We have two mattress makers waiting for a durability tester, and as a young company we need the first machines running in their labs this year, then about 12 a year. It's the rolling test. A six-sided roller, 400 mm across flats and 915 mm long as the test method fixes it, goes to and fro over the middle of the mattress, 15 cycles a minute for 100,000 cycles, unattended. It must press with 140 kg, or 109 kg for the older method, using the same roller. Stroke is set between 500 and 1,000 mm. Mattresses are 2,000 mm long, up to 2,000 wide and 250 to 400 thick; some specimens weigh 300 kg. For loading, the roller must lift at least 120 mm clear, also after a power cut.

The labs give us 4.5 m of width, 5 m of depth and 2.4 m of height, and a floor good for 1,000 kg. Supply is 380 V three-phase, 2.5 kW. People work right beside it, so I want a stop button on either side and no fingers in the drive, and somebody of 100 kg will kneel on any low cover. Customers' IT staff look after the logging: a 24-inch monitor on VESA 100 and a 19-inch, 4U computer. They mustn't need to open anything with mains power for the machine in it.

Aim for a build cost under 25,000 euros. We have a normal machine-building shop with lathes, mills, welding, saws, a laser, a press brake and a router. Nearby firms do castings, mouldings, forgings, gears, grinding, coating and circuit boards, and the usual catalogue suppliers deliver in a week or two.

## Design

**What the roller asks for**

The load must be the roller's own weight, free to follow a surface that sinks and wears. So I need a driven stroke, a free vertical float, a free spin, and a lift that lets go completely during the test.

A 1,000 mm stroke at 15 cycles a minute leaves 2 s each way. As a sine that peaks at 0.5 × 1.57 = 0.79 m/s and 1.23 m/s². I estimate 367 kg of moving mass with the motor's inertia, so reversing takes about 450 N. Tipping the hexagon over an edge on hard ground takes 1,373 N × 101/200 = 693 N. Together that is about 1,150 N.

**Reaching the roller without a portal**

A portal would need rails on both sides of a 2.3 m bed, kept in step, with a beam in the way of loading. The room is deeper than it is wide, so I put one drive base behind the bed and reach forward with two arms. The front and most of both sides stay open. The price is depth: 4.50 m in all.

The pivots must follow the stroke, so they travel over the mattress. A gooseneck boom of two 8 mm S355 plates carries them, with its underside 715 mm above the floor. The deck is at 283.5 mm, so a 400 mm mattress passes with 31 mm to spare. The uprights hang lower, to 640 mm, which suits mattresses up to 330 mm. For thicker ones the fitter slides both forks up 80 mm, two holes, on dowels in a groove. Longer arms on fixed high pivots would avoid that job but need more depth.

**Stroke drive**

A crank needs a 500 mm radius and a mechanical adjustment for stroke. A screw of 20 mm lead would turn at 2,360 rpm over 1.7 m and whirl. A toothed belt does neither, and the stroke becomes a setting.

The servo gives 6.4 N m at 3,000 rpm. Through 20:1 and a 60-tooth, 8 mm pulley that is 6.4 × 20 × 0.94 / 0.0764 = 1,570 N at 1.2 m/s, against 1,150 N and 0.79 m/s. The drive caps the peak at 3,000 N, or 229 N m at a reducer rated for 310.

The limit sensors trip 15 mm past the stroke, with 100 mm left before the rubber buffers. Stopping from full speed takes ½ × 367 × 1.2² / 3,000 = 88 mm, or 91 with 2.5 ms of delay.

The carriage runs on two size 25 rails, 400 mm apart, with blocks 360 mm apart. The worst case is the lifted roller, about 1.79 m ahead of the carriage: 1,373 × 1.79 / 0.36 / 2 = 3.4 kN on each block from the tilting moment alone, before the boom's own weight. Catalogue guides take that easily: a block of this size is rated at 30 kN or more at rest. They sit on pads welded to 100 × 200 × 4 hollow beams. Both seats are milled in one clamping after welding, and the end plates bolt on afterwards so that they don't block the cutter.

**Arms, forks and float**

Each arm is a 60 × 30 bar of 6061, sawn and milled. Lifting bends it to less than 20 MPa even at the pin holes. The ends set the section: a 42 mm bearing seat leaves 9 mm of wall, and the 30 mm thickness holds a 16 mm bearing ring between 7 mm each side. The pivots are spherical plain bearings, because two forks 1.1 m apart on a weldment won't be perfectly in line. A slit at each tip clamps the 40 mm axle.

The cross bar between the forks reverses twice a cycle for years. At rated thrust each arm puts 785 N on a 427 mm overhang. In 60 × 60 × 8 section that is a stress range of about 30 MPa at the boom's welds; a 4 mm wall would see about 46. I take the 8 mm wall.

**Lift**

A hoist would need a frame overhead, and air would need a compressor. I use a self-locking 24 V screw actuator on the boom, pushing a pin under the arms' cross tube through a slotted link. In the test the pin runs free in the slot. To lift, the slot's end picks it up. At the top the actuator acts 206 mm from the pivot, so it needs 1,195 N m / 0.206 = 5.8 kN against its 6.8. The same slot end is the lower stop, where the roller's corners are still 21 mm above the deck.

**Roller and its two weights**

A solid steel hexagon this size would weigh about a tonne. I build a drum of laser-cut S235 plates on six M16 tie rods, faced with six 25 mm plywood boards mitred, glued and finished as one skin. Ballast discs inside trim the load. Turned weights of 15.6 kg on the axle's ends make the step: 140 − 31.2 = 108.8 kg. Two set screws hold each one.

**Bed, covers and cabinets**

The cost aim and 12 a year rule out castings and tools. The bed is sawn 50 mm aluminium profile joined with catalogue screws, and carries 12 mm plywood under a 1.5 mm stainless sheet. Bearers lie 400 mm apart and two have inner legs. The front mattress stop slides on 400 mm slot bars, so it doesn't rack.

The boom enters the base through two 14 mm slots. Raised lips put their mouths 121 mm above the carriage, where ISO 13857 asks for 120 at this width, and brushes keep lint out. The lips also make beams of the 2 mm covers: 1,000 N at mid-span gives 440 N m, or about 60 MPa on the middle cover's two webs alone. The flat sheet is another matter: across the 300 mm between a side cover's lip and its outer edge, the same load gives 75 N m, or 750 MPa on a strip 150 mm wide.

The hood over the motor has a 4 mm plate welded under its 1.5 mm top, and its front edge rests on a 30 × 30 × 4 angle on the rear end plate. 1,000 N in the middle of the 204 mm span gives 51 N m, or 128 MPa on a strip 150 mm wide; the 1.5 mm top alone would see over 900. At a rear corner the same load puts 1.1 kN on each of the two M5 screws on that side, or 146 MPa between screw and sheet.

Machine control and logging get separate cabinets in 1.5 mm folded DC01, so IT staff never open the 380 V one. Servo, reducer, guides, actuator, bearings, switchgear and screens are all bought. The one circuit board of our own reverses the lift motor.

Cables run in a floor duct to the base. The lift and its two sensors go on through a drag chain, then a flat steel conduit behind one boom plate, inside the same cover slot. Two leads run on under the base to the logging cabinet. People would trip over them there, so a second duct covers them to 270 mm behind that cabinet, where they rise to its back.

**Assembly and service**

The bed goes first, then the drive base, guides, motor, belt and carriage. Forks and actuator follow, then roller and arms as one unit, covers, and cabinets. Pivot pins have a puller thread, and two jack bolts tension the belt.

**Check against the brief**

- Roller: met as drawn, 400 mm across flats and 915 mm long.
- Load: 140 or 109 kg at rest by the calculated masses; to be weighed. In motion the arms slope about 16.5° on a 315 mm mattress, so every 100 N of push or pull adds or removes 30 N, and more on a thinner one. Lower pivots would reduce this but strike the mattress. To be measured. On a 250 mm mattress the roller runs 65 mm lower and the slope is about 21°, so the 693 N of tipping alone would shift the load by 693 × 0.38 / 1,373 = 19%: does the test method allow that in motion?
- 15 cycles a minute, 500 to 1,000 mm: met in speed by calculation; the pull that a soft mattress needs is still to be measured.
- 100,000 cycles unattended: to be tested, the cross bar's welds and the plywood skin first. The counter keeps its value without power.
- Mattress sizes: all fit, though the ends overhang the 1,500 mm deck by 250 mm each, so it must grow to 2,000 unless the test method lets them hang; above 330 mm the forks must be raised.
- Over the middle: met only at 1,500 mm width. Missed at 2,000, where the track lies 250 mm behind the middle, because the rear stop is fixed in front of the drive base. The boom must reach 250 mm further and the rear stop be set to each width; that raises the tilting load to 3.9 kN a block, and boom and braking must be worked out again.
- 300 kg specimen: to be proof-loaded.
- Lift: met, about 160 mm over a 400 mm mattress with the forks raised. A battery works it after a power cut, but not while the main switch is off. Safe loading beneath the roller is missed: a locking pin must hold the raised arms should the screw's nut fail. Where it can bear their 1,195 N m is to be worked out, as the forks reach only 30 mm past the pivots.
- Room: met without the guard, 3.88 m wide, 4.50 deep, 2.17 high. Whether the guard fits in the 0.62 m of width and 0.50 m of depth left over is still to be drawn.
- Mass: estimated 865 kg with a 45 kg mattress; to be weighed. Missed with a 300 kg specimen, which brings the floor's load to about 1,120 kg. At least 120 kg, plus whatever the other changes add, must come out of the bed, drive base and cabinets; where is to be worked out.
- Supply: 380 V, 2.5 kW estimated; to be measured. The logging cabinet also needs a 220 V socket of its own; whether the labs have one there is to be asked.
- Stop buttons: met, one on each cabinet.
- Fingers: missed without a guard round the machine. The covers keep them from the belt and carriage, but the boom's plates sweep along the slots, and the roller and arms run in the open. The lab still needs a fence or light curtain. We must deliver it with the machine, wired to the safety relay so that entry stops stroke and lift. The model below has none of this list's changes yet, and guard, locking pin, reach, rear stop, slotted covers and weight hold up its release.
- Kneeling on the covers: met on the motor's hood by calculation, with the plate and the angle under its top. Missed on the slotted covers: they hold as beams, but their flat sheet would see 750 MPa against the 235 of S235. It needs stiffening plates on top, as the carriage's screw heads pass 8 mm below; their size is to be worked out, then proof-loaded. The floor ducts' 3 mm tops hold: 24 N m across 97 mm, or 108 MPa on the same strip against about 170.
- Logging: met, with VESA 100 and 4U places in its own cabinet.
- First machines this year, then 12 a year: not shown; build and delivery times must be planned with the changes above.
- Cost: not costed; the parts list must be priced against the 25,000 euros before release. Sawn profile, laser-cut sheet, bought drive units and no tooling serve it.

design.py (build123d, millimetres) builds the pieces and their assembly, and ends with product, the parts list, where each made piece names the folder of its shop programs. Its other words: bodies: what moves as one, the first standing still; joins: how the copies of a body hold; joints: a tree, each at 0 in the pose drawn; stops: copies that meet at the end of a range; loops: pins that close a linkage; couples: gears, screws, belts and cables; cables: drawn only; order: each copy with the way it comes from, and how far; show: about six seconds of the product at work; along: threaded on before the wire is fixed; beside: lies by the product; bends: pressed aside as the other moves; carries: the load of its use; yearly: how many are made in a year; spec: the ratings, loads, sizes and flows of such a product; drives: what moves each axis; tools: tool points with their payload; unit: two parts of one bought reducer or screw. Part 1 of 5:

FILE: design.py
"""Mattress rolling durability tester: a 140 kg hexagonal roller floats on two arms and is drawn to and fro over the bed."""

import math
from functools import cache

from build123d import *


# ---------------------------------------------------------------- Threads and stock
PITCH = {3: 0.5, 4: 0.7, 5: 0.8, 6: 1, 8: 1.25, 10: 1.5, 12: 1.75, 16: 2}
CORE = {3: 2.5, 4: 3.3, 5: 4.2, 6: 5, 8: 6.8, 10: 8.5, 12: 10.2, 16: 14}
CLEAR = {3: 3.4, 4: 4.5, 5: 5.5, 6: 6.6, 8: 9, 10: 11, 12: 13.5, 16: 17.5}
RECESS = {10: (18, 10.5), 12: (20, 12.5)}  # counterbores for ISO 4762 heads: diameter, depth
SHEET = 1.5  # hood and cabinets; also their inside bend radius
SHEET_PILOT, SHEET_CLEAR = 3.2, 4.8  # for 4.2 tapping screws
TUBE_WALL, TUBE_CORNER = 4, 8  # EN 10219 hollow sections
LEAD_IN = 0.5
DOWEL, SPRING_PIN_BORE = 8, 5  # ISO 2338 dowels, and ISO 8752 spring pins in drilled holes
FACING = 2  # stock on the welded ends of tubes
VENT_HOLE = 6  # lets the air out of welded tubes

# ---------------------------------------------------------------- Bed
PROFILE, PROFILE_WALL, PROFILE_CORE, PROFILE_CORNER = 50, 3, 22, 2
PROFILE_SLOT, PROFILE_WEB = 8.2, 2  # one T-slot, turned out of sight
PROFILE_TAP, PROFILE_ACCESS = 30, 17  # central M10 screws
FRAME_TOP = 270
FRAME_Z = FRAME_TOP - PROFILE / 2
BED_WIDTH, BED_FRONT, BED_REAR = 2300, -1640, 850
SIDE_X, TABLE_X = (BED_WIDTH - PROFILE) / 2, 790
END_RAIL_Y = (BED_FRONT + PROFILE / 2, BED_REAR - PROFILE / 2)
SPLICE_Y = -1070  # where the loading table joins the bed
OUTRIGGER_Y = (SPLICE_Y + PROFILE / 2, SPLICE_Y + 1.5 * PROFILE)
TIE_Y, MIDDLE_LEG_Y = -110, -500
SIDE_RAIL_LENGTH, TABLE_SIDE_LENGTH = BED_REAR - SPLICE_Y, SPLICE_Y - BED_FRONT
END_RAIL_LENGTH, TABLE_RAIL_LENGTH = BED_WIDTH - 2 * PROFILE, BED_REAR - BED_FRONT - 2 * PROFILE
BEARER_LENGTH, TIE_LENGTH = 2 * TABLE_X - PROFILE, SIDE_X - TABLE_X - PROFILE
DECK_WIDTH, DECK_LENGTH, DECK_Y = 1500, 2430, (BED_FRONT + BED_REAR) / 2
BEARER_PITCH, INNER_LEG_X = 400, 600
BEARER_Y = [DECK_Y + k * BEARER_PITCH for k in range(-2, 3)]
BOARD, BOARD_JOINT, BOARD_SCREW_X, BOARD_SINK = 12, 0.5, 700, 14  # plywood under the stainless deck
KEY_HOLE = 8  # in the deck sheet, over each board's screw
BOARD_SCREWS = [(s * BOARD_SCREW_X, k * BEARER_PITCH) for s in (-1, 1) for k in (1, 2)]
DECK_TOP = FRAME_TOP + BOARD + SHEET
BED_FOOT = 40
LEG_LENGTH = FRAME_TOP - PROFILE - BED_FOOT
GUSSET, GUSSET_WALL = 50, 6
SPLICE, SPLICE_WALL, SPLICE_LENGTH = 50, 5, 200
SPLICE_PLATE, SPLICE_PLATE_LENGTH = 15, 90  # backs the hollow profile from corner to corner
SPLICE_HOLES = [k * PROFILE / 2 for k in (-3, -1, 1, 3)]
STOP, STOP_WALL, STOP_LENGTH, STOP_SCREW, STOP_SCREW_PITCH = 80, 6, 1810, 44, 36
STOP_PAIR = [(s * STOP_SCREW_PITCH / 2, 0) for s in (-1, 1)]
STOP_HOLES = [(s * TABLE_X, STOP_SCREW + x) for s in (-1, 1) for x, _ in STOP_PAIR]
SPACER_D, SHORT_SPACER, LONG_SPACER = 30, DECK_TOP - FRAME_TOP, 30
T_NUT = 20
STOP_SHOE = 400  # slot bars guide the front stop, so that it does not rack
MATTRESS_LENGTH, MATTRESS_WIDTH, MATTRESS_HEIGHT, PILLOW_TOP, MATTRESS_CORNER = 2000, 1500, 315, 68, 70

# ---------------------------------------------------------------- Drive base, all of it
STROKE, ROLLER_OFF_CENTRE = 1000, 400
CARRIAGE_WIDTH, CARRIAGE_LENGTH, CARRIAGE_PLATE = 490, 460, 15
LIMIT_MARGIN, BRAKING_WAY = 15, 100  # from the stroke's end to the limit, and on to the buffer: at 3000 N, 367 kg stop from 1.2 m/s in 91
BUFFER_D, BUFFER_LENGTH = 40, 30
BASE_WIDTH, BASE_FRONT, BASE_PLATE = 870, BED_REAR + LONG_SPACER, 10
BASE_LENGTH = STROKE + CARRIAGE_LENGTH + 2 * (LIMIT_MARGIN + BRAKING_WAY + BUFFER_LENGTH)  # between the end plates
BASE_Y = BASE_FRONT + BASE_PLATE + BASE_LENGTH / 2
BASE_REAR = BASE_FRONT + BASE_LENGTH + 2 * BASE_PLATE
BASE_BOTTOM, BASE_TOP = 50, 386
SILL_WIDTH, SILL_HEIGHT, SILL_SETBACK = 100, 50, 1
SILL_TOP = BASE_BOTTOM + SILL_HEIGHT
SILL_Y = [BASE_Y + k * ((BASE_LENGTH - SILL_WIDTH) / 2 - SILL_SETBACK) for k in (-1, 0, 1)]
BASE_FOOT_X, FOOT_PAD, FOOT_PAD_THICKNESS, FOOT_HEIGHT = 390, 60, 16, 92
ANCHOR_LUG, ANCHOR_REACH = 8, 85  # the hole for an M12 floor anchor lies clear of the covers
BEAM_WIDTH, BEAM_HEIGHT, RAIL_X = 100, 200, 200
BEAM_Z, BEAM_END = SILL_TOP + BEAM_HEIGHT / 2, 12
BEAM_LENGTH = BASE_LENGTH - 2 * BEAM_END
BEAM_END_SCREWS = [(x, z) for x in (-25, 25) for z in (-70, 70)]  # the end plates go on after the rails' seats are milled
END_PLATE_SCREWS = [(s * RAIL_X + x, BEAM_Z + z) for s in (-1, 1) for x, z in BEAM_END_SCREWS]
PAD_WIDTH, PAD_HEIGHT, PAD_SHOULDER, PAD_TAP = 40, 22, 3, 13.5  # each rail is pushed against its pad's shoulder
RAIL_Z = SILL_TOP + BEAM_HEIGHT + PAD_HEIGHT
RAIL_WIDTH, RAIL_HEIGHT, RAIL_GRIP, RAIL_LENGTH, RAIL_PITCH, RAIL_HOLES = 23, 22, 13, 1720, 60, 29  # ISO 12090 size 25
RAIL_SCREW_Y = [(k - (RAIL_HOLES - 1) / 2) * RAIL_PITCH for k in range(RAIL_HOLES)]
BLOCK_WIDTH, BLOCK_HEIGHT, BLOCK_SPAN = 70, 36, 360
BLOCK_SEAT_WIDTH, BLOCK_SEAT = 76, 3  # milled under the carriage after welding
BLOCK_SEAT_X = (RAIL_X + (BLOCK_SEAT_WIDTH - BLOCK_WIDTH) / 2, -RAIL_X)  # the right blocks lie against their seat's edge; the left ones find their own place
BLOCK_HOLES = [(x, y) for x in (-28.5, 28.5) for y in (-22.5, 22.5)]
BAY_LENGTH, BAY_Z = SILL_Y[1] - SILL_Y[0] - SILL_WIDTH, BASE_BOTTOM + TUBE_CORNER  # two floors between the sills guard the belt from below
BAY_Y = [(a + b) / 2 for a, b in zip(SILL_Y, SILL_Y[1:])]
BASE_ENTRY_X, BASE_CABLES = 365, ("lift", "earth", "sensors", "motor", "encoder")
BED_TIE_X = (-390, -300, 300, 390)
COVER, COVER_RETURN, COVER_TAP = 2, 34, 12  # the covers bear a fitter's weight
COVER_SLOT, COVER_LIP = 14, 105  # ISO 13857: the carriage runs 120 below the mouths of the boom's two slots
BRUSH_BACK, BRUSH_FOOT, BRISTLES, BRISTLE_ROOT, BRISTLE_PLAY = 7, 1.5, 1.5, 5, 0.1  # strip brushes close the slots
BRUSH_SETBACK, BRUSH_SCREW, BRUSH_SCREW_Y = 12, 15, [k * 425 for k in range(-2, 3)]
COVER_HOLE = 6.6  # for M5: the slots are centred on the boom before the screws are tightened
COVER_SCREW_X, STRIP_SCREW_X, COVER_SCREW_Z = (210, 400), 55, (110, 330)
HOOD_DEPTH, HOOD_LAP = 210, 20
HOOD_VENT, HOOD_VENT_PITCH, HOOD_VENTS = (6, 120), 20, 16
HOOD_TREAD, HOOD_TREAD_WIDTH, HOOD_ANGLE, HOOD_ANGLE_WALL = 4, BASE_WIDTH - 10, 30, 4  # they bear a fitter's knee on the hood

# Belt drive: HTD 8M, 50 wide
BELT_PITCH, BELT_WIDTH, BELT_TOOTH, BELT_BACK, BELT_CORD = 8, 50, 3.4, 2.3, 0.7
PULLEY_TEETH, PULLEY_WIDTH, PULLEY_FLANGE, FLANGE_THICKNESS = 60, 60, 160, 3
PITCH_RADIUS = PULLEY_TEETH * BELT_PITCH / (2 * math.pi)
PULLEY_RADIUS = round(PITCH_RADIUS - BELT_CORD, 1)
IDLER_RADIUS = PULLEY_RADIUS - BELT_TOOTH
PULLEY_Z, IDLER_Y, BELT_SPAN = 257, 990, 220 * BELT_PITCH
PULLEY_Y = IDLER_Y + BELT_SPAN
BELT_TOP = PULLEY_Z + PULLEY_RADIUS + BELT_BACK
REDUCTION, MOTOR_RPM, MOTOR_TORQUE = 20, 3000, 6.4
BEARING_GRIP = 0.02  # N7 seats for outer rings that turn
IDLER_BEARING = (25, 52, 15)  # 6205
IDLER_SEAT = IDLER_BEARING[1] - BEARING_GRIP
IDLER_AXLE_LENGTH, IDLER_SHOULDER, IDLER_BORE, JACK_X = 150, 30, 46, 62
RING_D, RING_BORE, RING_WIDTH = 32, 25.1, 5
PIN_SEAT, PIN_LEAD = 24.99, 1  # seats of the idler's standing inner rings, and the chamfer of pins and axles
FORK_PLATE, IDLER_FORK_LENGTH, IDLER_FORK_HEIGHT, TAKE_UP = 10, 140, 80, 15
IDLER_FORK_X = PULLEY_WIDTH / 2 + RING_WIDTH + 0.4
BRACKET_X, BRACKET_THICKNESS, BRACKET_LENGTH, BRACKET_HEIGHT = 40, 20, 180, 150
BRACKET_SCREWS, BRACKET_DOWELS, BRACKET_TAP, DOWEL_DEPTH = (-56, 0, 56), (-28, 28), 24, 14
SPIGOT, REDUCER_CIRCLE, REDUCER_SHAFT, REDUCER_LENGTH = 110, 130, 32, 145
HUB_SCREW_Z = 125  # set screw in the reducer's hub
MOTOR_FLANGE, MOTOR_CIRCLE, MOTOR_SHAFT, MOTOR_LENGTH = 130, 145, 22, 210
REDUCER_X = BRACKET_X + BRACKET_THICKNESS
MOTOR_X = REDUCER_X + REDUCER_LENGTH
MOTOR_PLUGS, MOTOR_PLUG_DROP = (140, 190), 85  # power and brake, encoder
KEY = (50, 10, 8)  # DIN 6885 A
WASHER_D, WASHER_THICKNESS = 40, 5
GROMMET_SLOT = (100, 40)
GROMMET_AT = (MOTOR_X + sum(MOTOR_PLUGS) / 2, PULLEY_Z - MOTOR_PLUG_DROP)
SENSOR_BOX_AT, SENSOR_BOX_SCREWS, BASE_EARTH_AT = (300, 280), (-55, 55), (285, 130)

# ---------------------------------------------------------------- Carriage and boom
CARRIAGE_Y = BASE_Y + ROLLER_OFF_CENTRE
CARRIAGE_Z = RAIL_Z + BLOCK_HEIGHT - BLOCK_SEAT
CARRIAGE_TOP = CARRIAGE_Z + CARRIAGE_PLATE
BUFFER_Z = CARRIAGE_Z + CARRIAGE_PLATE / 2
BLOCKS = [(s * RAIL_X, e * BLOCK_SPAN / 2) for s in (-1, 1) for e in (-1, 1)]
DOG_REACH, DOG_WIDTH, CARRIAGE_WINDOW = 50, 130, (170, 90, 160)  # the dog trips a limit and covers it as far as the buffer
CLAMP_LENGTH, CLAMP_WIDTH, CLAMP_THICKNESS, BELT_SPACER = 160, 80, 15, CARRIAGE_Z - BELT_TOP
CLAMP_HOLES = [(x, y) for x in (-32, 32) for y in (-60, 0, 60)]
SENSOR_LENGTH, SENSOR_GAP, SENSOR_X, SENSOR_SEAT = 80, 2.5, 278, 290  # M12 x 1 inductive
SENSOR_Y = [BASE_Y + k * ((STROKE + DOG_WIDTH) / 2 + LIMIT_MARGIN) for k in (-1, 0, 1)]  # front limit, home, rear limit
SENSOR_ANGLE, SENSOR_ANGLE_WALL, SENSOR_ANGLE_LENGTH, SENSOR_HOLE = 50, 4, 40, 12.5
CHAIN_X, CHAIN_D, CHAIN_END_Y, HOLDER_AXIS, HOLDER_LENGTH, HOLDER_SCREW, HOLDER_TAP = 110, 32, 50, 18, 30, 24, 10
TROUGH_WIDTH, TROUGH_HEIGHT, TROUGH_LENGTH = 60, 30, 820
PIVOT_Y, PIVOT_Z = 1245, 965
BOOM_X, BOOM_PLATE, BOOM_FOOT, BOOM_NECK, BOOM_THROAT = 125, 8, 345, 775, 60
BOOM_CLEAR, BOOM_HAUNCH = 715, (200, 115)  # 31 over a mattress of 400; the haunch stays behind it
BOOM_Y = CARRIAGE_Y - CARRIAGE_LENGTH / 2
BOOM_HEEL, BOOM_CREST, BOOM_NOSE = 170, 110, 15
BOOM_WINDOW = [(110, 160), (250, 160), (110, 300)]  # it stays above the covers' lips
BOOM_TIE_HOLES = [(295, 190), (220, 265), (130, 355), (-150, 405), (-350, 428)]  # for cable ties
CONDUIT, CONDUIT_WALL, CONDUIT_LENGTH = (10, 40), 1, 160  # takes the cables up through the covers' slot, behind the boom's heel
CONDUIT_BORE = [size - 2 * CONDUIT_WALL for size in CONDUIT]
CONDUIT_WAY = (16, CONDUIT[1] + 1)  # through the carriage's plate, wide enough for the laser
BUSH_WALL, BUSH_LENGTH, BUSH_RIM = 0.6, 8, 1.5  # a grommet in each end of the conduit
CONDUIT_Y = BOOM_FOOT + (CONDUIT[1] - CARRIAGE_LENGTH) / 2
SLOT_X = BOOM_X + BOOM_PLATE / 2  # the boom's plates run in slots between the covers
BAR, BAR_Z = 60, 830  # square tube of cross bar, boom ties and arm tube
BAR_WALL, BAR_CORNER = 8, 12  # the cross bar is a heavy EN 10210 section, with 8 mm fillets in the boom's cradles and 4 mm seams at its ends
BOOM_TIES = [(1390, 750), (1850, 720), (1985, 560)]  # y, z
BAR_END, BAR_END_HEIGHT = 13, 140

# ---------------------------------------------------------------- Forks and arms
ARM_X, ARM_THICKNESS, ARM_HEIGHT, ARM_LENGTH, ARM_SLOPE = 545, 30, 60, 880, 16.5
FLOAT_RANGE = (-13, 25)  # on the lower stop the roller's corners clear the deck by 21 and the rear stop by 12
ARM_TIP, ARM_TIP_CORNER, ARM_SLIT, PINCH = 48, 10, 3, 30
FORK_PLAY, PRONG, PRONG_WIDTH, FORK_TOP, UPRIGHT_BOTTOM, CHEEK_BOTTOM = 2, 20, 60, 1045, 640, 862
UPRIGHT_X, CHEEK_X = ARM_X + ARM_THICKNESS + FORK_PLAY, ARM_X - FORK_PLAY - PRONG
FORK_GAP, FORK_BLOCK = ARM_THICKNESS + 2 * FORK_PLAY, 42
UPRIGHT_STEP = 40
FORK_RISE = 2 * UPRIGHT_STEP  # with their screws out, the forks slide up two holes for mattresses from 330 to 400 thick
UPRIGHT_HOLES = [(BAR_Z - k * UPRIGHT_STEP - PIVOT_Z, 0) for k in range(5)]
GROOVE_Y, GROOVE_WIDTH, GROOVE_DEPTH = 17, DOWEL + 0.1, 8  # in each upright; its ends catch the fork
BAR_END_DOWELS = [(BAR_Z + z - PIVOT_Z, GROOVE_Y) for z in (15, -95)]  # they run in the groove and take the lift's 630 N m on each fork
GROOVE_SPAN = (BAR_END_DOWELS[1][0] - FORK_RISE, BAR_END_DOWELS[0][0])
BAR_LENGTH = 2 * (UPRIGHT_X - BAR_END)
PIVOT_BORE, PIVOT_OUTSIDE, PIVOT_SPHERE, PIVOT_WIDTHS = 25, 42, 35.5, (20, 16)  # ISO 12240-1 GE 25: it aligns itself and floats on its pin
ARM_LIP, ARM_LIP_BORE, ARM_SEAT = (ARM_THICKNESS - PIVOT_WIDTHS[1]) / 2, 36, PIVOT_OUTSIDE - BEARING_GRIP
THRUST_D, THRUST_BORE, THRUST_PLAY = ARM_SEAT + 0.08, 34, 1  # a pressed ring keeps the bearing in, and guides the arms between the uprights
THRUST_WIDTH = ARM_LIP + FORK_PLAY - THRUST_PLAY
PIN_D, PIN_LENGTH, PIN_NOSE, PIN_TAP = PIVOT_BORE - 0.04, FORK_GAP + 2 * PRONG, 2, 16  # the thread is for a puller
PIN_WAIST, PIN_WAIST_WIDTH = 22, 8.5  # for the set screw in the upright
ARM_TUBE_AT, ARM_TUBE_END, ARM_TUBE_END_LENGTH, ARM_TUBE_SCREWS = 490, 13, 140, (-52, 52)
ARM_DOWELS = [(-60, -18), (60, 18)]  # spring pins, driven in after the screws: they take the lift's 330 N m on each arm
ARM_TUBE_LENGTH = 2 * (ARM_X - ARM_TUBE_END)

# ---------------------------------------------------------------- Lift, all of it
LIFT_Y, LIFT_Z, LIFT_DROP = 1235, 750, 115
LUG_GAP, LUG_RADIUS, LUG_ROOT = 27, 20, 44
CLEVIS_PIN, CLEVIS_HEAD, CLEVIS_HEAD_HEIGHT, CLEVIS_END = 16, 24, 4, 5
CLIP_GROOVE, CLIP_WIDTH = 12, 1.35  # DIN 6799 12
CLEVIS_SHANK, CLEVIS_GRIP = CLEVIS_PIN - 0.05, LUG_GAP + 2 * FORK_PLATE + 0.8
LINK_ROLLER, LINK_ROLLER_WIDTH, LINK_THICKNESS, LINK_HEIGHT, LINK_NECK, LINK_TAP = 22, LUG_GAP - 1, 25, 44, 52, 27
ACTUATOR_SIDE, VANE_THICKNESS, VANE_REACH, VANE_RISE, VANE_BLADE = 110, 3, 90, 15, 18
VANE_SCREWS = [(38, 0), (68, 0)]
VANE_TRACKS, VANE_WARNING = (82, 58), 2.5  # radii of the sensors; degrees before the lower stop at which the test is stopped


def on_arm(along, below=0, lift=0):
    """The y and z of a point of the arms when they are raised by an angle."""
    a = math.radians(ARM_SLOPE - lift)
    return PIVOT_Y - along * math.cos(a) + below * math.sin(a), PIVOT_Z - along * math.sin(a) - below * math.cos(a)


def lift_line(lift=0):
    """Length and rise of the line from the actuator's pin to the pin under the arms."""
    y, z = on_arm(ARM_TUBE_AT, LIFT_DROP, lift)
    return math.hypot(LIFT_Y - y, z - LIFT_Z), math.degrees(math.atan2(z - LIFT_Z, LIFT_Y - y))


LIFT_SHUT = lift_line(FLOAT_RANGE[0])[0]
LIFT_STROKE = round(lift_line(FLOAT_RANGE[1])[0] - LIFT_SHUT, 1)


def on_vane(radius, rise):
    """The y and z of a point on the middle of the vane's blade, for a rise of the actuator."""
    a = math.radians(VANE_RISE - rise)
    return LIFT_Y + radius * math.cos(a), LIFT_Z + radius * math.sin(a)


def too_low(radius, raised=0):
    """Where the blade's leading edge is just before the arms reach the lower stop, with the forks raised by so much."""
    y, z = LIFT_Y - PIVOT_Y, PIVOT_Z + raised - LIFT_Z
    span, crank = math.hypot(y, z), math.hypot(ARM_TUBE_AT, LIFT_DROP)
    shut = math.atan2(z, y) - math.acos((span ** 2 + LIFT_SHUT ** 2 - crank ** 2) / (2 * span * LIFT_SHUT))
    return on_vane(radius, math.degrees(shut - math.asin(VANE_BLADE / 2 / radius)) + VANE_WARNING)


VANE_SENSORS = [too_low(VANE_TRACKS[0]), on_vane(VANE_TRACKS[0], lift_line(FLOAT_RANGE[1])[1])]  # roller too low, roller up
VANE_HOLES = [*VANE_SENSORS, too_low(VANE_TRACKS[1], FORK_RISE)]  # with the forks raised, the first sensor goes in the third hole

# ---------------------------------------------------------------- Roller
ROLLER_LENGTH, ROLLER_FLATS, ROLLER_TURN = 915, 400, 14
FACE, FACE_END_ROUND = 25, 8  # six boards, glued at their mitres, then sanded and lacquered as one skin
CORE_FLATS = ROLLER_FLATS - 2 * FACE
FACE_FLAT = CORE_FLATS * math.tan(math.radians(30))
END_PLATE, END_PLATE_BORE, RIB, RIB_BORE = 12, 56, 8, 200
BALLAST_D, BALLAST_BORE = 300, 216  # trimmed to a load of 140 kg on the mattress
ROD_CIRCLE, ROD_LENGTH, ROD_TUBE, ROD_TUBE_WALL = 260, 965, 22, 2.5
ROD_TUBE_LENGTH = (ROLLER_LENGTH - 2 * END_PLATE - 6 * RIB) / 3
CLEAT, CLEAT_LENGTH, CLEAT_SCREWS, CLEAT_BOLTS = 20, 130, (-52, 52), (-26, 26)
CLEAT_HOLE = 8  # for M6: the cleats are set to the length of the stacked drum
INSERT_D, INSERT_LENGTH, INSERT_DEPTH = 12, 15, 17  # barbed steel inserts, flush: they bear on the cleats, so the screws can't draw them
CLEAT_X = ROLLER_LENGTH / 2 - END_PLATE - CLEAT / 2
FLANGE_UNIT, FLANGE_UNIT_PLATE, FLANGE_UNIT_HEIGHT = 130, 14, 51  # ISO 3228 square flange unit, 40 bore
FLANGE_HOLES = [(x, y) for x in (-50.75, 50.75) for y in (-50.75, 50.75)]
AXLE, AXLE_PLAY, AXLE_EDGE, AXLE_FLAT = 40, 0.04, 0.4, 2
COLLAR_D, COLLAR_BORE, COLLAR_EDGE, COLLAR_PLAY = 60, AXLE + 0.2, 1, 1
COLLAR_LENGTH = ARM_X - ROLLER_LENGTH / 2 - FLANGE_UNIT_HEIGHT - COLLAR_PLAY
WEIGHT_D, WEIGHT_LENGTH, WEIGHT_CHAMFER = 100, 265, 3  # 15.6 kg each: without them the load is 109 kg
WEIGHT_BORE, WEIGHT_SCREWS = 70, (22, 48)
WEIGHT_X = ARM_X + ARM_THICKNESS + COLLAR_LENGTH
AXLE_LENGTH = 2 * (WEIGHT_X + WEIGHT_BORE - 3.5)
AXLE_FLAT_SPAN = (WEIGHT_X + WEIGHT_SCREWS[0] - 8, WEIGHT_X + WEIGHT_SCREWS[1] + 8)
AXLE_Y, AXLE_Z = on_arm(ARM_LENGTH)

# ---------------------------------------------------------------- Control cabinet, on the right
CABINET_X, CABINET_Y, CABINET_WIDTH, CABINET_DEPTH = 1475, 950, 600, 600
CABINET_BOTTOM, CABINET_TOP, CABINET_BAND, CABINET_FOOT = FOOT_HEIGHT, 1765, 43, 222
CABINET_REAR_FOOT = 258  # the switchgear hangs at the back
OPENING, POST_LIP, DOOR_GAP, DOOR_DEPTH = 524, 20, 2, 18
WALL_LAP = 14  # the walls are spot-welded inside the rims of floor and roof
DOOR_WIDTH = OPENING - 2 * DOOR_GAP
DOOR_Z = (CABINET_BOTTOM + CABINET_BAND + DOOR_GAP, CABINET_TOP - CABINET_BAND - DOOR_GAP)
HINGE_X, HINGE_LEAF, HINGE_RISE = (OPENING - DOOR_GAP) / 2, 3, 4.5
HINGE_HOLE, HINGE_SCREWS, DOOR_SWING = 11, (-12, 12), 120
DOOR_HINGE_Z = (DOOR_Z[0] + 32, sum(DOOR_Z) / 2, DOOR_Z[1] - 32)
BUTTON_HOLE, KEY_NOTCH = 22.5, (3.2, 13)  # IEC 60947-5-1; the notch, by width and reach, keeps the main switch from turning
LOCK_X, LOCK_FLATS, LOCK_FLANGE = 232, 20.2, 28  # the double-D cut-out of a quarter-turn lock
REBATE, GASKET_WIDTH, GASKET = 11, 12, 3  # each door laps a frame behind the posts, and its edge sinks 1 into the foam on it
RACK_UNIT, RACK_GAP, RACK_SCREW_X = 44.5, 1, 232.5  # IEC 60297 blank panels face the doors
RACK_SCREW_Y = {1: 16, 4: 51}  # by height in units
PANEL_Z = [230 + k * 4 * RACK_UNIT for k in range(6)]
LOCK_Z = PANEL_Z[4]
BACK_WIDTH, BACK_SCREW_X = 590, 280
BACK_SCREW_Z = (200, 680, 1160, 1640)
BEZEL_WIDTH, BEZEL_HEIGHT, BEZEL_THICKNESS, BEZEL_Z = 483, 370, 3, 1510  # 19 inch
NARROW_PANEL_Z = BEZEL_Z - (BEZEL_HEIGHT + RACK_UNIT) / 2
BEZEL_SCREWS = [(x, y) for x in (-228, 228) for y in (-172, 172)]
DOOR_WINDOW = (430, 330)
TOUCH_Z, TOUCH_FRONT, TOUCH_SCREEN, TOUCH_CUTOUT = 1545, (300, 236), (246, 185), (270, 206)
TOUCH_STUDS = [(x, y) for x in (-143, 143) for y in (-95, 95)]
BUTTON_X, BUTTON_Z = 150, 1372
LAMP_AT, LAMP_POLE, LAMP_D, LAMP_TIER = (233, 150), 265, 45, 40
ENTRY_Y, ENTRY_WINDOW = 150, (130, 26)
ENTRY_SCREWS = [(x, y) for x in (-76, 76) for y in (-14, 14)]
ENTRY_LANES = {"lift": (-38, 6.5), "network": (-26, 6), "earth": (-15, 6), "sensors": (-2, 10), "motor": (15, 12), "encoder": (31, 8), "stop": (41, 5), "mains": (52, 12)}
FAN_Z, FAN_WINDOW, ISOLATOR_Z = (350, 1560), 125, 1300  # on the far side
FAN_SCREWS = [(x, y) for x in (-70, 70) for y in (-70, 70)]
DUCT_WIDTH, DUCT_HEIGHT, DUCT_WALL, DUCT_Y, DUCT_START, DUCT_END = 100, 40, 3, 2150, 1220, 460
CONSOLE_DUCT_START = 1480  # clear of the console's own mains lead

# Switchgear on the backplate, by x and height
BACKPLATE_WIDTH, BACKPLATE_Z, BACKPLATE = 480, (260, 1640), 2.5
BACKPLATE_STUDS = [(x, z) for x in (-215, 215) for z in (BACKPLATE_Z[0] + 30, BACKPLATE_Z[1] - 30)]
DIN_RAIL_Z, DIN_RAIL_LENGTH, DIN_RAIL_STUDS = (1480, 1220, 600), 400, (-190, 190)  # EN 60715, 35 x 7.5
RAIL_UNITS = {  # rail, x of each copy, width, height, depth, poles
    "Main breaker": (0, (-150,), 54, 85, 72, 3),
    "Control breaker": (0, (-90,), 36, 85, 72, 2),
    "Contactor": (0, (0, 80), 45, 80, 90, 3),
    "Safety relay": (0, (160,), 45, 100, 115, 4),
    "Power supply": (1, (-140,), 65, 125, 125, 4),
    "Buffer module": (1, (-60,), 50, 125, 120, 4),
    "Branch fuse": (1, (-20,), 25, 90, 80, 4),
    "PLC": (1, (100,), 150, 100, 75, 14),
    "Lift contactor": (2, (-150, -95), 45, 80, 90, 3),
    "Terminal strip": (2, (60,), 160, 50, 48, 20),
}
PLATE_UNITS = {  # x, z, width, height, depth
    "Line filter": (-180, 920, 50, 170, 70),
    "Servo drive": (-70, 920, 100, 190, 180),
    "Brake resistor": (40, 920, 40, 190, 60),
    "Battery": (-130, 420, 150, 130, 100),
}
UNIT_TAB = 8  # their studs lie so far beyond the case
BOARD_AT, BOARD_SIZE, BOARD_THICKNESS, STANDOFF = (150, 920), (100, 80), 1.6, 12
BOARD_HOLES = [(x, y) for x in (-45, 45) for y in (-35, 35)]
BOARD_PLUGS = {"supply": (-30, -30), "motor": (0, -30), "control": (28, 30)}
EARTH_AT, SIDE_EARTH_Z, DOOR_EARTH_AT = (200, 480), 520, (200, 520)

# ---------------------------------------------------------------- Logging console, on the left
CONSOLE_X, CONSOLE_Y, CONSOLE_DEPTH = -1760, 810, 800
CONSOLE_BOTTOM, CONSOLE_TOP, CONSOLE_BAND, CANOPY, PLINTH_INSET = 100, 1775, 50, 25, 20
PLINTH_SCREWS = [(x, y) for x in (-230, 230) for y in (-330, 330)]
SHELF_Z, SHELF_EDGE, SHELF_REACH, RECESS_DEPTH, RECESS_TOP = 955, 25, 110, 110, 1345
CONSOLE_DOOR_Z = (CONSOLE_BOTTOM + CONSOLE_BAND + DOOR_GAP, SHELF_Z - SHELF_EDGE - DOOR_GAP)
CONSOLE_HINGE_Z = (CONSOLE_DOOR_Z[0] + 80, CONSOLE_DOOR_Z[1] - 80)
CONSOLE_LOCK_Z = 554
CONSOLE_PANEL_Z = [CONSOLE_LOCK_Z + k * 4 * RACK_UNIT for k in (-1, 0, 1)]
MONITOR_SIZE, MONITOR_SCREEN, MONITOR_Z = (560, 350), (531, 299), 1535  # 24 inch
VESA = [(x, y) for x in (-50, 50) for y in (-50, 50)]  # VESA 100
MONITOR_PORT = (0, -110, 50)  # x, height from its middle and diameter of the leads' hole
BAR_LAMP_PORT, KEYBOARD_PORT, KEYBOARD_PORT_Z = 12, 20, SHELF_Z + 20
BAR_LAMP_Z, BAR_LAMP_LENGTH, BAR_LAMP_CAP, BAR_LAMP_SCREW_X = 1730, 470, 45, 215
PC_Z, PC_SIZE, PC_SHELF_DEPTH = 1028, (430, 175, 450), 400  # 19 inch, 4 U
RACK_SCREWS = {units: [(s * RACK_SCREW_X, e * y) for s in (-1, 1) for e in (-1, 1)] for units, y in RACK_SCREW_Y.items()}
PC_SCREWS = RACK_SCREWS[4]
KEY_ROW_Z, KEY_ROW_X = 1250, (-180, -128, -76, -24, 28, 80, 185)  # the last is the second emergency stop
HATCH_SIZE, HATCH_WINDOW, HATCH_Z, KNOB_Y, KNOB_Z = (700, 520), (520, 430), 1475, 310, 1320
HATCH_STUDS, STUD_D, STUD_NECK, KEYHOLE_DROP = [(s * KNOB_Y, 190) for s in (-1, 1)], 8, 4, 10  # the hatches hang in keyholes
LOUVRE_SIZE, LOUVRE_WINDOW = (300, 200), (240, 150)
LOUVRE_SCREWS = [(x, y) for x in (-132, 132) for y in (-60, 60)]
CONSOLE_LAMP_AT = (210, 90)
CONSOLE_ENTRY_Z, STRIP_AT, STRIP_SCREWS, CONSOLE_EARTH_Z = 200, (0, 600), (-150, 150), 700
KEYBOARD_AT, MOUSE_AT = (-40, -400), (215, -440)


# ================================================================ Features that many pieces share
def block(x, y, z, mode=Mode.ADD):
    """A box between the given spans."""
    with Locations((x[0], y[0], z[0])):
        Box(x[1] - x[0], y[1] - y[0], z[1] - z[0], align=Align.MIN, mode=mode)


def about(size, middle=0):
    return middle - size / 2, middle + size / 2


def rounds(points, d, start, end, plane=Plane.XY, mode=Mode.ADD):
    """Cylinders square to a plane."""
    with Locations([plane.location * Pos(u, v, (start + end) / 2) for u, v in points]):
        Cylinder(d / 2, abs(end - start), mode=mode)


def holes(points, d, start, end, plane=Plane.XY):
    rounds(points, d, start, end, plane, Mode.SUBTRACT)


def turned(outline):
    """The solid that an outline of (radius, z) sweeps about Z."""
    with BuildPart() as part:
        with BuildSketch(Plane.XZ):
            Polygon(*outline, align=None)
        revolve(axis=Axis.Z)
    return part.part


def drill_point(d):
    return d / 2 / math.tan(math.radians(59))


def blind(places, d, depth, thread=False):
    """Drilled holes that go down from each place; with a thread, depth is the thread's and the drill goes three pitches on."""
    core, bottom = (CORE[d], depth + 3 * PITCH[d]) if thread else (d, depth)
    step = [(d / 2, -depth), (core / 2, -depth)] if thread else []
    hole = turned([(0, 0), (d / 2, 0), *step, (core / 2, -bottom), (0, -bottom - drill_point(core))])
    add([place * hole for place in places], mode=Mode.SUBTRACT)


def countersink(places, d):
    cone = turned([(0, 0), (d / 2, 0), (0, -d / 2)])
    add([place * cone for place in places], mode=Mode.SUBTRACT)


def at(x, y, z, up=(0, 0, 1), along=None):
    """A place by its origin and the ways in which its Z and X point."""
    along = along or ((0, 1, 0) if up[0] else (1, 0, 0))
    return Plane(origin=(x, y, z), x_dir=along, z_dir=up).location


def circle_of(d, count, first=0):
    return [(d / 2 * math.cos(a), d / 2 * math.sin(a)) for a in (math.radians(first + 360 * k / count) for k in range(count))]


def ring(outside, bore, length, edge=0):
    with BuildPart() as part:
        Cylinder(outside / 2, length, align=(Align.CENTER, Align.CENTER, Align.MIN))
        if edge:
            chamfer(part.edges().filter_by(GeomType.CIRCLE), edge)
        holes([(0, 0)], bore, 0, length)
    return part.part


def hollow_section(width, height, length, wall=TUBE_WALL, corner=TUBE_CORNER):
    with BuildPart() as part:
        with BuildSketch():
            RectangleRounded(width, height, corner)
            RectangleRounded(width - 2 * wall, height - 2 * wall, corner - wall, mode=Mode.SUBTRACT)
        extrude(amount=length / 2, both=True)
    return part.part


def angle_section(size, wall, length):
    with BuildPart() as part:
        with BuildSketch():
            Polygon((0, 0), (size, 0), (size, wall), (wall, wall), (wall, size), (0, size), align=None)
        extrude(amount=length / 2, both=True)
    return part.part


def folded(line, thickness=SHEET):
    """The section of a sheet whose middle follows a line with square bends."""
    points = [Vector(*p) for p in line]
    ways = [(b - a).normalized() for a, b in zip(points, points[1:])]
    lefts = [Vector(-w.Y, w.X) * (thickness / 2) for w in ways]
    shifts = [lefts[0], *(a + b for a, b in zip(lefts, lefts[1:])), lefts[-1]]
    with BuildSketch() as section:
        with BuildLine():
            Polyline([p + s for p, s in zip(points, shifts)] + [p - s for p, s in zip(points, shifts)][::-1], close=True)
        make_face()
        for point, shift, before, after in zip(points[1:], shifts[1:], ways, ways[1:]):
            inward = shift * before.cross(after).Z
            fillet(section.vertices().sort_by_distance(point + inward)[0], thickness)
            fillet(section.vertices().sort_by_distance(point - inward)[0], 2 * thickness)
    return section.sketch


def tray(width, depth, left=0, right=0, near=0, far=0):
    """A sheet on z = 0 with flanges folded up to the given heights; the corners stay open for the brake."""
    x = (-width / 2 + 2 * SHEET * bool(left), width / 2 - 2 * SHEET * bool(right))
    y = (-depth / 2 + 2 * SHEET * bool(near), depth / 2 - 2 * SHEET * bool(far))
    with BuildPart() as part:
        block(x, y, (0, SHEET))
        for height, edge, plane, span in ((left, -width, Plane.XZ.offset(-y[1]), y), (right, width, Plane.XZ.offset(-y[1]), y),
                                          (near, -depth, Plane.YZ.offset(x[0]), x), (far, depth, Plane.YZ.offset(x[0]), x)):
            if height:
                middle = (edge - math.copysign(SHEET, edge)) / 2
                section = folded([(middle - math.copysign(4 * SHEET, edge), SHEET / 2), (middle, SHEET / 2), (middle, height)])
                extrude(plane * section, amount=span[1] - span[0], dir=plane.z_dir)
    return part.part


def window(middle, size, depth, plane=Plane.XY, corner=4):
    with BuildSketch(plane) as opening:
        with Locations(middle):
            RectangleRounded(*size, corner)
    extrude(opening.sketch, amount=depth, mode=Mode.SUBTRACT)


# ================================================================ Bed
def profile_section(cells):
    """50 x 50 or 100 x 50 profile: a core for M10 in each cell, four webs, and a T-slot toward +Y."""
    inner, core = PROFILE / 2 - PROFILE_WALL, PROFILE_CORE / 2
    void = [(PROFILE_WEB - core, core), (core - PROFILE_WEB, core), (inner - PROFILE_WEB, inner), (PROFILE_WEB - inner, inner)]
    with BuildSketch() as section:
        RectangleRounded(cells * PROFILE, PROFILE, PROFILE_CORNER)
        with GridLocations(PROFILE, 0, cells, 1):
            Circle(CORE[10] / 2, mode=Mode.SUBTRACT)
            with PolarLocations(0, 4):
                Polygon(*void, align=None, mode=Mode.SUBTRACT)
            with Locations((0, inner)):
                Rectangle(PROFILE_SLOT, 3 * PROFILE_WALL, mode=Mode.SUBTRACT)
        if cells == 2:
            Rectangle(2 * PROFILE_WALL, 2 * (inner - PROFILE_WEB), mode=Mode.SUBTRACT)
    return section.sketch


# Cells, length, tapped ends, the way of the cross holes, those that sink a screw's head, and plain ones
PROFILES = {
    "Side rail": (1, SIDE_RAIL_LENGTH, False, "X", [TIE_Y - SPLICE_Y, END_RAIL_Y[1] - SPLICE_Y], SPLICE_HOLES[2:]),
    "Table side": (1, TABLE_SIDE_LENGTH, False, "X", [PROFILE / 2], [TABLE_SIDE_LENGTH + y for y in SPLICE_HOLES[:2]]),
    "End rail": (1, END_RAIL_LENGTH, True, "Y", [END_RAIL_LENGTH / 2 + s * TABLE_X for s in (-1, 1)], []),
    "Table rail": (1, TABLE_RAIL_LENGTH, True, "X", sorted(y - BED_FRONT - PROFILE for y in (*BEARER_Y, *OUTRIGGER_Y, TIE_Y)), []),
    "Bearer": (1, BEARER_LENGTH, True, "Y", [BEARER_LENGTH / 2 + s * INNER_LEG_X for s in (-1, 1)], []),
    "Tie": (1, TIE_LENGTH, True, "X", [], []),
    "Outrigger": (2, TIE_LENGTH, True, "X", [], []),
    "Leg": (1, LEG_LENGTH, True, "X", [], []),
    "Wide leg": (2, LEG_LENGTH, True, "X", [], []),
}


def profile_cores(cells):
    return [((k - (cells - 1) / 2) * PROFILE, 0) for k in range(cells)]


@cache
def profile_bar(name):
    cells, length, tapped, way, sunk, plain = PROFILES[name]
    across = Plane.YZ if way == "X" else Plane.XZ
    with BuildPart() as part:
        extrude(profile_section(cells), amount=length)
        if tapped:
            holes(profile_cores(cells), 10, 0, PROFILE_TAP)
            holes(profile_cores(cells), 10, length - PROFILE_TAP, length)
        if sunk:
            holes([(0, z) for z in (*sunk, *plain)], CLEAR[10], *about(PROFILE), across)
            for side in (-1, 1):
                holes([(0, z) for z in sunk], PROFILE_ACCESS, side * PROFILE / 2, side * (PROFILE / 2 - PROFILE_WALL), across)
    return part.part


def make_side_rail():
    return profile_bar("Side rail")


def make_table_side():
    return profile_bar("Table side")


def make_end_rail():
    return profile_bar("End rail")


def make_table_rail():
    return profile_bar("Table rail")


def make_bearer():
    return profile_bar("Bearer")


def make_tie():
    return profile_bar("Tie")


def make_outrigger():
    return profile_bar("Outrigger")


def make_leg():
    return profile_bar("Leg")


def make_wide_leg():
    return profile_bar("Wide leg")


@cache
def make_splice():
    with BuildPart() as part:
        add(angle_section(SPLICE, SPLICE_WALL, SPLICE_LENGTH))
        holes([(SPLICE_WALL + PROFILE / 2, z) for z in SPLICE_HOLES], CLEAR[10], 0, SPLICE_WALL, Plane.YZ)
    return part.part


@cache
def make_splice_plate():
    with BuildPart() as part:
        block(about(SPLICE_PLATE_LENGTH), about(PROFILE), (0, SPLICE_PLATE))
        holes([(x, 0) for x in about(PROFILE)], 10, 0, SPLICE_PLATE)
    return part.part


@cache
def make_mattress_stop():
    with BuildPart() as part:
        add(angle_section(STOP, STOP_WALL, STOP_LENGTH))
        holes(STOP_HOLES, CLEAR[8], 0, STOP_WALL, Plane.ZX)
    return part.part


@cache
def make_short_spacer():
    return ring(SPACER_D, CLEAR[8], SHORT_SPACER, LEAD_IN)


@cache
def make_long_spacer():
    return ring(SPACER_D, CLEAR[8], LONG_SPACER, LEAD_IN)


@cache
def make_deck_board():
    with BuildPart() as part:
        block(about(DECK_WIDTH), (BOARD_JOINT / 2, DECK_LENGTH / 2), (0, BOARD))
        holes(BOARD_SCREWS, CLEAR[6], 0, BOARD)
        countersink([at(x, y, BOARD) for x, y in BOARD_SCREWS], BOARD_SINK)
    return part.part


@cache
def make_deck_sheet():
    with BuildPart() as part:
        with BuildSketch():
            RectangleRounded(DECK_WIDTH, DECK_LENGTH, 3)
        extrude(amount=SHEET)
        holes([(x, s * y) for x, y in BOARD_SCREWS for s in (-1, 1)], KEY_HOLE, 0, SHEET)
    return part.part


# ================================================================ Drive base
@cache
def make_sill():
    with BuildPart() as part:
        add(hollow_section(SILL_WIDTH, SILL_HEIGHT, BASE_WIDTH))
        holes([(s * BASE_FOOT_X, 0) for s in (-1, 1)], CLEAR[16], -SILL_HEIGHT / 2, TUBE_WALL - SILL_HEIGHT / 2, Plane.ZX)
        holes([(CHAIN_X + s * HOLDER_SCREW, 0) for s in (-1, 1)], 4, SILL_HEIGHT / 2 - TUBE_WALL, SILL_HEIGHT / 2, Plane.ZX)
    return part.part


@cache
def make_beam():
    with BuildPart() as part:
        add(hollow_section(BEAM_WIDTH, BEAM_HEIGHT, BEAM_LENGTH))
        holes([(BEAM_LENGTH / 4, 0)], VENT_HOLE, -BEAM_HEIGHT / 2, TUBE_WALL - BEAM_HEIGHT / 2, Plane.ZX)
    return part.part


@cache
def make_beam_end():
    with BuildPart() as part:
        with BuildSketch():
            RectangleRounded(BEAM_WIDTH, BEAM_HEIGHT, TUBE_CORNER)
        extrude(amount=BEAM_END)
        holes(BEAM_END_SCREWS, 10, 0, BEAM_END)
    return part.part


@cache
def make_rail_pad():
    with BuildPart() as part:
        block(about(RAIL_LENGTH), about(PAD_WIDTH), (0, PAD_HEIGHT + PAD_SHOULDER))
        block(about(RAIL_LENGTH), (-PAD_WIDTH / 2, RAIL_WIDTH / 2), (PAD_HEIGHT, PAD_HEIGHT + PAD_SHOULDER), Mode.SUBTRACT)
        blind([at(x, 0, PAD_HEIGHT) for x in RAIL_SCREW_Y], 6, PAD_TAP, thread=True)
    return part.part


@cache
def make_foot_pad():
    with BuildPart() as part:
        with BuildSketch():
            RectangleRounded(FOOT_PAD, FOOT_PAD, 6)
            Circle(16 / 2, mode=Mode.SUBTRACT)
        extrude(amount=FOOT_PAD_THICKNESS)
    return part.part


def cover_screw_places():
    """Where the covers' screws enter the edges of an end plate, in the plate's own axes."""
    top = [at(s * x, BASE_TOP, BASE_PLATE / 2, (0, 1, 0)) for s in (-1, 1) for x in (STRIP_SCREW_X, *COVER_SCREW_X)]
    return top + [at(s * BASE_WIDTH / 2, z, BASE_PLATE / 2, (s, 0, 0)) for s in (-1, 1) for z in COVER_SCREW_Z]


def base_end_plate():
    with BuildPart() as part:
        with BuildSketch():
            with Locations((0, (BASE_BOTTOM + BASE_TOP) / 2)):
                RectangleRounded(BASE_WIDTH, BASE_TOP - BASE_BOTTOM, 5)
            with Locations([(s * SLOT_X, BASE_TOP) for s in (-1, 1)]):  # ears close the ends of the covers' slots
                RectangleRounded(COVER_SLOT - 2, 2 * COVER_LIP, 3)
        extrude(amount=BASE_PLATE)
        holes(END_PLATE_SCREWS, CLEAR[10], 0, BASE_PLATE)
        holes([(0, BUFFER_Z)], 8, 0, BASE_PLATE)
        blind(cover_screw_places(), 5, COVER_TAP, thread=True)
    return part.part


@cache
def make_front_plate():
    with BuildPart() as part:
        add(base_end_plate())
        holes([(x, FRAME_Z) for x in BED_TIE_X], CLEAR[8], 0, BASE_PLATE)
        holes([(s * JACK_X, PULLEY_Z) for s in (-1, 1)], CLEAR[10], 0, BASE_PLATE)
    return part.part


@cache
def make_rear_plate():
    bracket = BRACKET_X + BRACKET_THICKNESS / 2
    with BuildPart() as part:
        add(base_end_plate())
        for side in (-1, 1):
            window((0, PULLEY_Z + side * PULLEY_RADIUS), (BELT_WIDTH + 12, 16), BASE_PLATE, corner=5)
        with BuildSketch():
            with Locations(GROMMET_AT):
                SlotOverall(*GROMMET_SLOT)
        extrude(amount=BASE_PLATE, mode=Mode.SUBTRACT)
        holes([(bracket, PULLEY_Z + z) for z in BRACKET_SCREWS], CLEAR[12], 0, BASE_PLATE)
        holes([(bracket, PULLEY_Z + z) for z in BRACKET_DOWELS], DOWEL, 0, BASE_PLATE)
        holes([(SENSOR_BOX_AT[0], SENSOR_BOX_AT[1] + z) for z in SENSOR_BOX_SCREWS], 5, 0, BASE_PLATE)
        holes([BASE_EARTH_AT], 6, 0, BASE_PLATE)
    return part.part


@cache
def make_front_floor():
    with BuildPart() as part:
        block(about(BASE_WIDTH - SHEET), about(BAY_LENGTH), (0, SHEET))
    return part.part


@cache
def make_rear_floor():
    middle = DUCT_Y - BAY_Y[1]
    with BuildPart() as part:
        add(make_front_floor())
        window((BASE_ENTRY_X, middle), ENTRY_WINDOW[::-1], SHEET)
        holes([(BASE_ENTRY_X + x, middle + y) for y, x in ENTRY_SCREWS], SHEET_PILOT, 0, SHEET)
    return part.part


@cache
def make_idler_fork():
    with BuildPart() as part:
        with BuildSketch() as outline:
            Rectangle(IDLER_FORK_LENGTH, IDLER_FORK_HEIGHT, align=(Align.MIN, Align.CENTER))
            fillet(outline.vertices().group_by(Axis.X)[-1], 15)
            with Locations((IDLER_Y - BASE_FRONT - BASE_PLATE - TAKE_UP + IDLER_FORK_LENGTH / 2, 0)):
                SlotCenterToCenter(IDLER_FORK_LENGTH, IDLER_BEARING[0] + 0.4, mode=Mode.SUBTRACT)
        extrude(amount=FORK_PLATE)
    return part.part


@cache
def make_sensor_angle():
    with BuildPart() as part:
        add(angle_section(SENSOR_ANGLE, SENSOR_ANGLE_WALL, SENSOR_ANGLE_LENGTH))
        holes([(0, SENSOR_X - RAIL_X - BEAM_WIDTH / 2)], SENSOR_HOLE, 0, SENSOR_ANGLE_WALL, Plane.ZX)
    return part.part


@cache
def make_chain_trough():
    with BuildPart() as part:
        add(tray(TROUGH_WIDTH, TROUGH_LENGTH, left=TROUGH_HEIGHT, right=TROUGH_HEIGHT))
    return part.part


@cache
def make_idler():
    """It runs on the tips of the belt's teeth."""
    half, flange, seat = PULLEY_WIDTH / 2, PULLEY_FLANGE / 2, IDLER_SEAT / 2
    side = [(IDLER_BORE / 2, half - IDLER_BEARING[2]), (seat, half - IDLER_BEARING[2]), (seat, half - LEAD_IN), (seat + LEAD_IN, half),
            (flange - LEAD_IN, half), (flange, half - LEAD_IN), (flange, half - FLANGE_THICKNESS), (IDLER_RADIUS, half - FLANGE_THICKNESS)]
    return turned(side + [(r, -z) for r, z in side[::-1]])


@cache
def make_idler_axle():
    with BuildPart() as part:
        Cylinder(PIN_SEAT / 2, IDLER_AXLE_LENGTH)
        chamfer(part.edges().filter_by(GeomType.CIRCLE), PIN_LEAD)
        Cylinder(IDLER_SHOULDER / 2, PULLEY_WIDTH - 2 * IDLER_BEARING[2])
        holes([(0, s * JACK_X) for s in (-1, 1)], 10, *about(IDLER_SHOULDER), Plane.YZ)
    return part.part


@cache
def make_bearing_ring():
    return ring(RING_D, RING_BORE, RING_WIDTH, LEAD_IN)


@cache
def make_end_washer():
    return ring(WASHER_D, CLEAR[10], WASHER_THICKNESS, LEAD_IN)


def motor_bracket_outline(stock=0):
    with BuildSketch() as outline:
        with Locations((BASE_REAR - PULLEY_Y - stock, 0)):
            Rectangle(BRACKET_LENGTH + stock, BRACKET_HEIGHT, align=(Align.MIN, Align.CENTER))
        fillet(outline.vertices().group_by(Axis.X)[-1], 30)
        Circle(SPIGOT / 2 - stock, mode=Mode.SUBTRACT)
    return outline.sketch


@cache
def make_motor_bracket():
    edge = BASE_REAR - PULLEY_Y
    with BuildPart() as part:
        extrude(motor_bracket_outline(), amount=BRACKET_THICKNESS)
        countersink([at(0, 0, BRACKET_THICKNESS)], SPIGOT + 2 * LEAD_IN)
        holes(circle_of(REDUCER_CIRCLE, 4, 45), CLEAR[8], 0, BRACKET_THICKNESS)
        blind([at(edge, y, BRACKET_THICKNESS / 2, (-1, 0, 0)) for y in BRACKET_SCREWS], 12, BRACKET_TAP, thread=True)
        blind([at(edge, y, BRACKET_THICKNESS / 2, (-1, 0, 0)) for y in BRACKET_DOWELS], DOWEL, DOWEL_DEPTH + 2)
    return part.part


COVER_LENGTH = BASE_REAR - BASE_FRONT + 4
BRUSH_LENGTH = COVER_LENGTH - 4  # the holders' ends are pinched shut
COVER_SCREW_Y = [s * (BASE_LENGTH + BASE_PLATE) / 2 for s in (-1, 1)]


def cover_lip(side, way):
    """The middle line of a lip beside a slot, from the tip of its return down to the cover's top; way points away from the slot."""
    x, z = side * SLOT_X + way * (COVER_SLOT + COVER) / 2, BASE_TOP + COVER_LIP - COVER / 2
    return [(x + way * (COVER_RETURN - COVER / 2), z), (x, z), (x, BASE_TOP + COVER / 2)]

def brush_holes(side, way):
    holes([(side * SLOT_X + way * (COVER_SLOT / 2 + BRUSH_SETBACK + BRUSH_SCREW), y) for y in BRUSH_SCREW_Y], SHEET_PILOT, BASE_TOP + COVER_LIP - COVER, BASE_TOP + COVER_LIP)


@cache
def make_side_cover():
    top, side = BASE_TOP + COVER / 2, (BASE_WIDTH + COVER) / 2
    with BuildPart() as part:
        extrude(Plane.XZ * folded([*cover_lip(1, 1), (side, top), (side, BASE_BOTTOM)], COVER), amount=COVER_LENGTH / 2, both=True)
        holes([(x, y) for x in COVER_SCREW_X for y in COVER_SCREW_Y], COVER_HOLE, *about(COVER, top))
        holes([(y, z) for y in COVER_SCREW_Y for z in COVER_SCREW_Z], COVER_HOLE, *about(COVER, side), Plane.YZ)
        brush_holes(1, 1)
    return part.part


@cache
def make_middle_cover():
    with BuildPart() as part:
        extrude(Plane.XZ * folded(cover_lip(-1, 1) + cover_lip(1, -1)[::-1], COVER), amount=COVER_LENGTH / 2, both=True)
        holes([(s * STRIP_SCREW_X, y) for s in (-1, 1) for y in COVER_SCREW_Y], COVER_HOLE, BASE_TOP, BASE_TOP + COVER)
        for side in (-1, 1):
            brush_holes(side, -side)
    return part.part


HOOD_Z = (BASE_BOTTOM + BASE_TOP + COVER) / 2
HOOD_LEDGE = BASE_TOP + COVER - SHEET - HOOD_TREAD  # where the tread rests on its angle


@cache
def make_hood():
    width, reach = BASE_WIDTH + 2 * (COVER + SHEET), HOOD_DEPTH + HOOD_LAP
    with BuildPart() as part:
        add(tray(width, BASE_TOP + COVER - BASE_BOTTOM, reach, reach, HOOD_DEPTH - 2.5, HOOD_DEPTH - 2.5))
        with BuildSketch():
            with Locations((MOTOR_X, PULLEY_Z - HOOD_Z)), GridLocations(HOOD_VENT_PITCH, 0, HOOD_VENTS, 1):
                SlotOverall(*HOOD_VENT[::-1], rotation=90)
        extrude(amount=SHEET, mode=Mode.SUBTRACT)
        holes([(z - HOOD_Z, HOOD_DEPTH + BASE_PLATE / 2) for z in COVER_SCREW_Z], COVER_HOLE, *about(width), Plane.YZ)
    return part.part


@cache
def make_hood_tread():
    """It stiffens the hood's top from below."""
    with BuildPart() as part:
        block(about(HOOD_TREAD_WIDTH), (2.5, HOOD_DEPTH - 2 * SHEET - 0.5), (0, HOOD_TREAD))
    return part.part


@cache
def make_hood_angle():
    return angle_section(HOOD_ANGLE, HOOD_ANGLE_WALL, HOOD_TREAD_WIDTH)


def duct(length, mitre):
    """A channel that lies on its edges over the cables; its end at z = length is mitred."""
    with BuildPart() as part:
        block(about(DUCT_WIDTH), (0, DUCT_HEIGHT), (0, length + DUCT_WIDTH))
        block(about(DUCT_WIDTH - 2 * DUCT_WALL), (DUCT_WALL, DUCT_HEIGHT), (0, length + DUCT_WIDTH), Mode.SUBTRACT)
        split(bisect_by=Plane(origin=(0, 0, length), z_dir=(mitre, 0, -1)))
    return part.part


@cache
def make_cabinet_duct():
    return duct(DUCT_Y - DUCT_START, 1)


@cache
def make_machine_duct():
    return duct(CABINET_X - DUCT_END, -1)


@cache
def make_console_duct():
    return duct(DUCT_Y - CONSOLE_DUCT_START, -1)


@cache
def make_aisle_duct():
    return duct(-CONSOLE_X - DUCT_END, 1)


# ================================================================ Carriage, forks, arms and lift
def carriage_outline():
    with BuildSketch() as outline:
        Rectangle(CARRIAGE_WIDTH, CARRIAGE_LENGTH)
        with Locations((CARRIAGE_WIDTH / 2, 0)):
            Rectangle(2 * DOG_REACH, DOG_WIDTH)
        fillet(outline.vertices(), 8)
        with GridLocations(0, 2 * CARRIAGE_WINDOW[2], 1, 2):
            RectangleRounded(*CARRIAGE_WINDOW[:2], 20, mode=Mode.SUBTRACT)
        with Locations((SLOT_X, CONDUIT_Y)):
            RectangleRounded(*CONDUIT_WAY, 3, mode=Mode.SUBTRACT)
    return outline.sketch


HOLDER_HOLES = [at(CHAIN_X + s * HOLDER_SCREW, CHAIN_END_Y, 0, (0, 0, -1)) for s in (-1, 1)]


@cache
def make_carriage_plate():
    with BuildPart() as part:
        extrude(carriage_outline(), amount=CARRIAGE_PLATE)
        for x in BLOCK_SEAT_X:
            block(about(BLOCK_SEAT_WIDTH, x), about(CARRIAGE_LENGTH), (0, BLOCK_SEAT), Mode.SUBTRACT)
        holes([(x + u, y + v) for x, y in BLOCKS for u, v in BLOCK_HOLES], CLEAR[8], 0, CARRIAGE_PLATE)
        holes(CLAMP_HOLES, CLEAR[6], 0, CARRIAGE_PLATE)
        blind(HOLDER_HOLES, 4, HOLDER_TAP, thread=True)
    return part.part


@cache
def make_belt_spacer():
    with BuildPart() as part:
        block(about(CLAMP_WIDTH), about(CLAMP_LENGTH), (0, BELT_SPACER))
        holes(CLAMP_HOLES, CLEAR[6], 0, BELT_SPACER)
    return part.part


def on_boom(y, z):
    return y - BOOM_Y, z - CARRIAGE_TOP
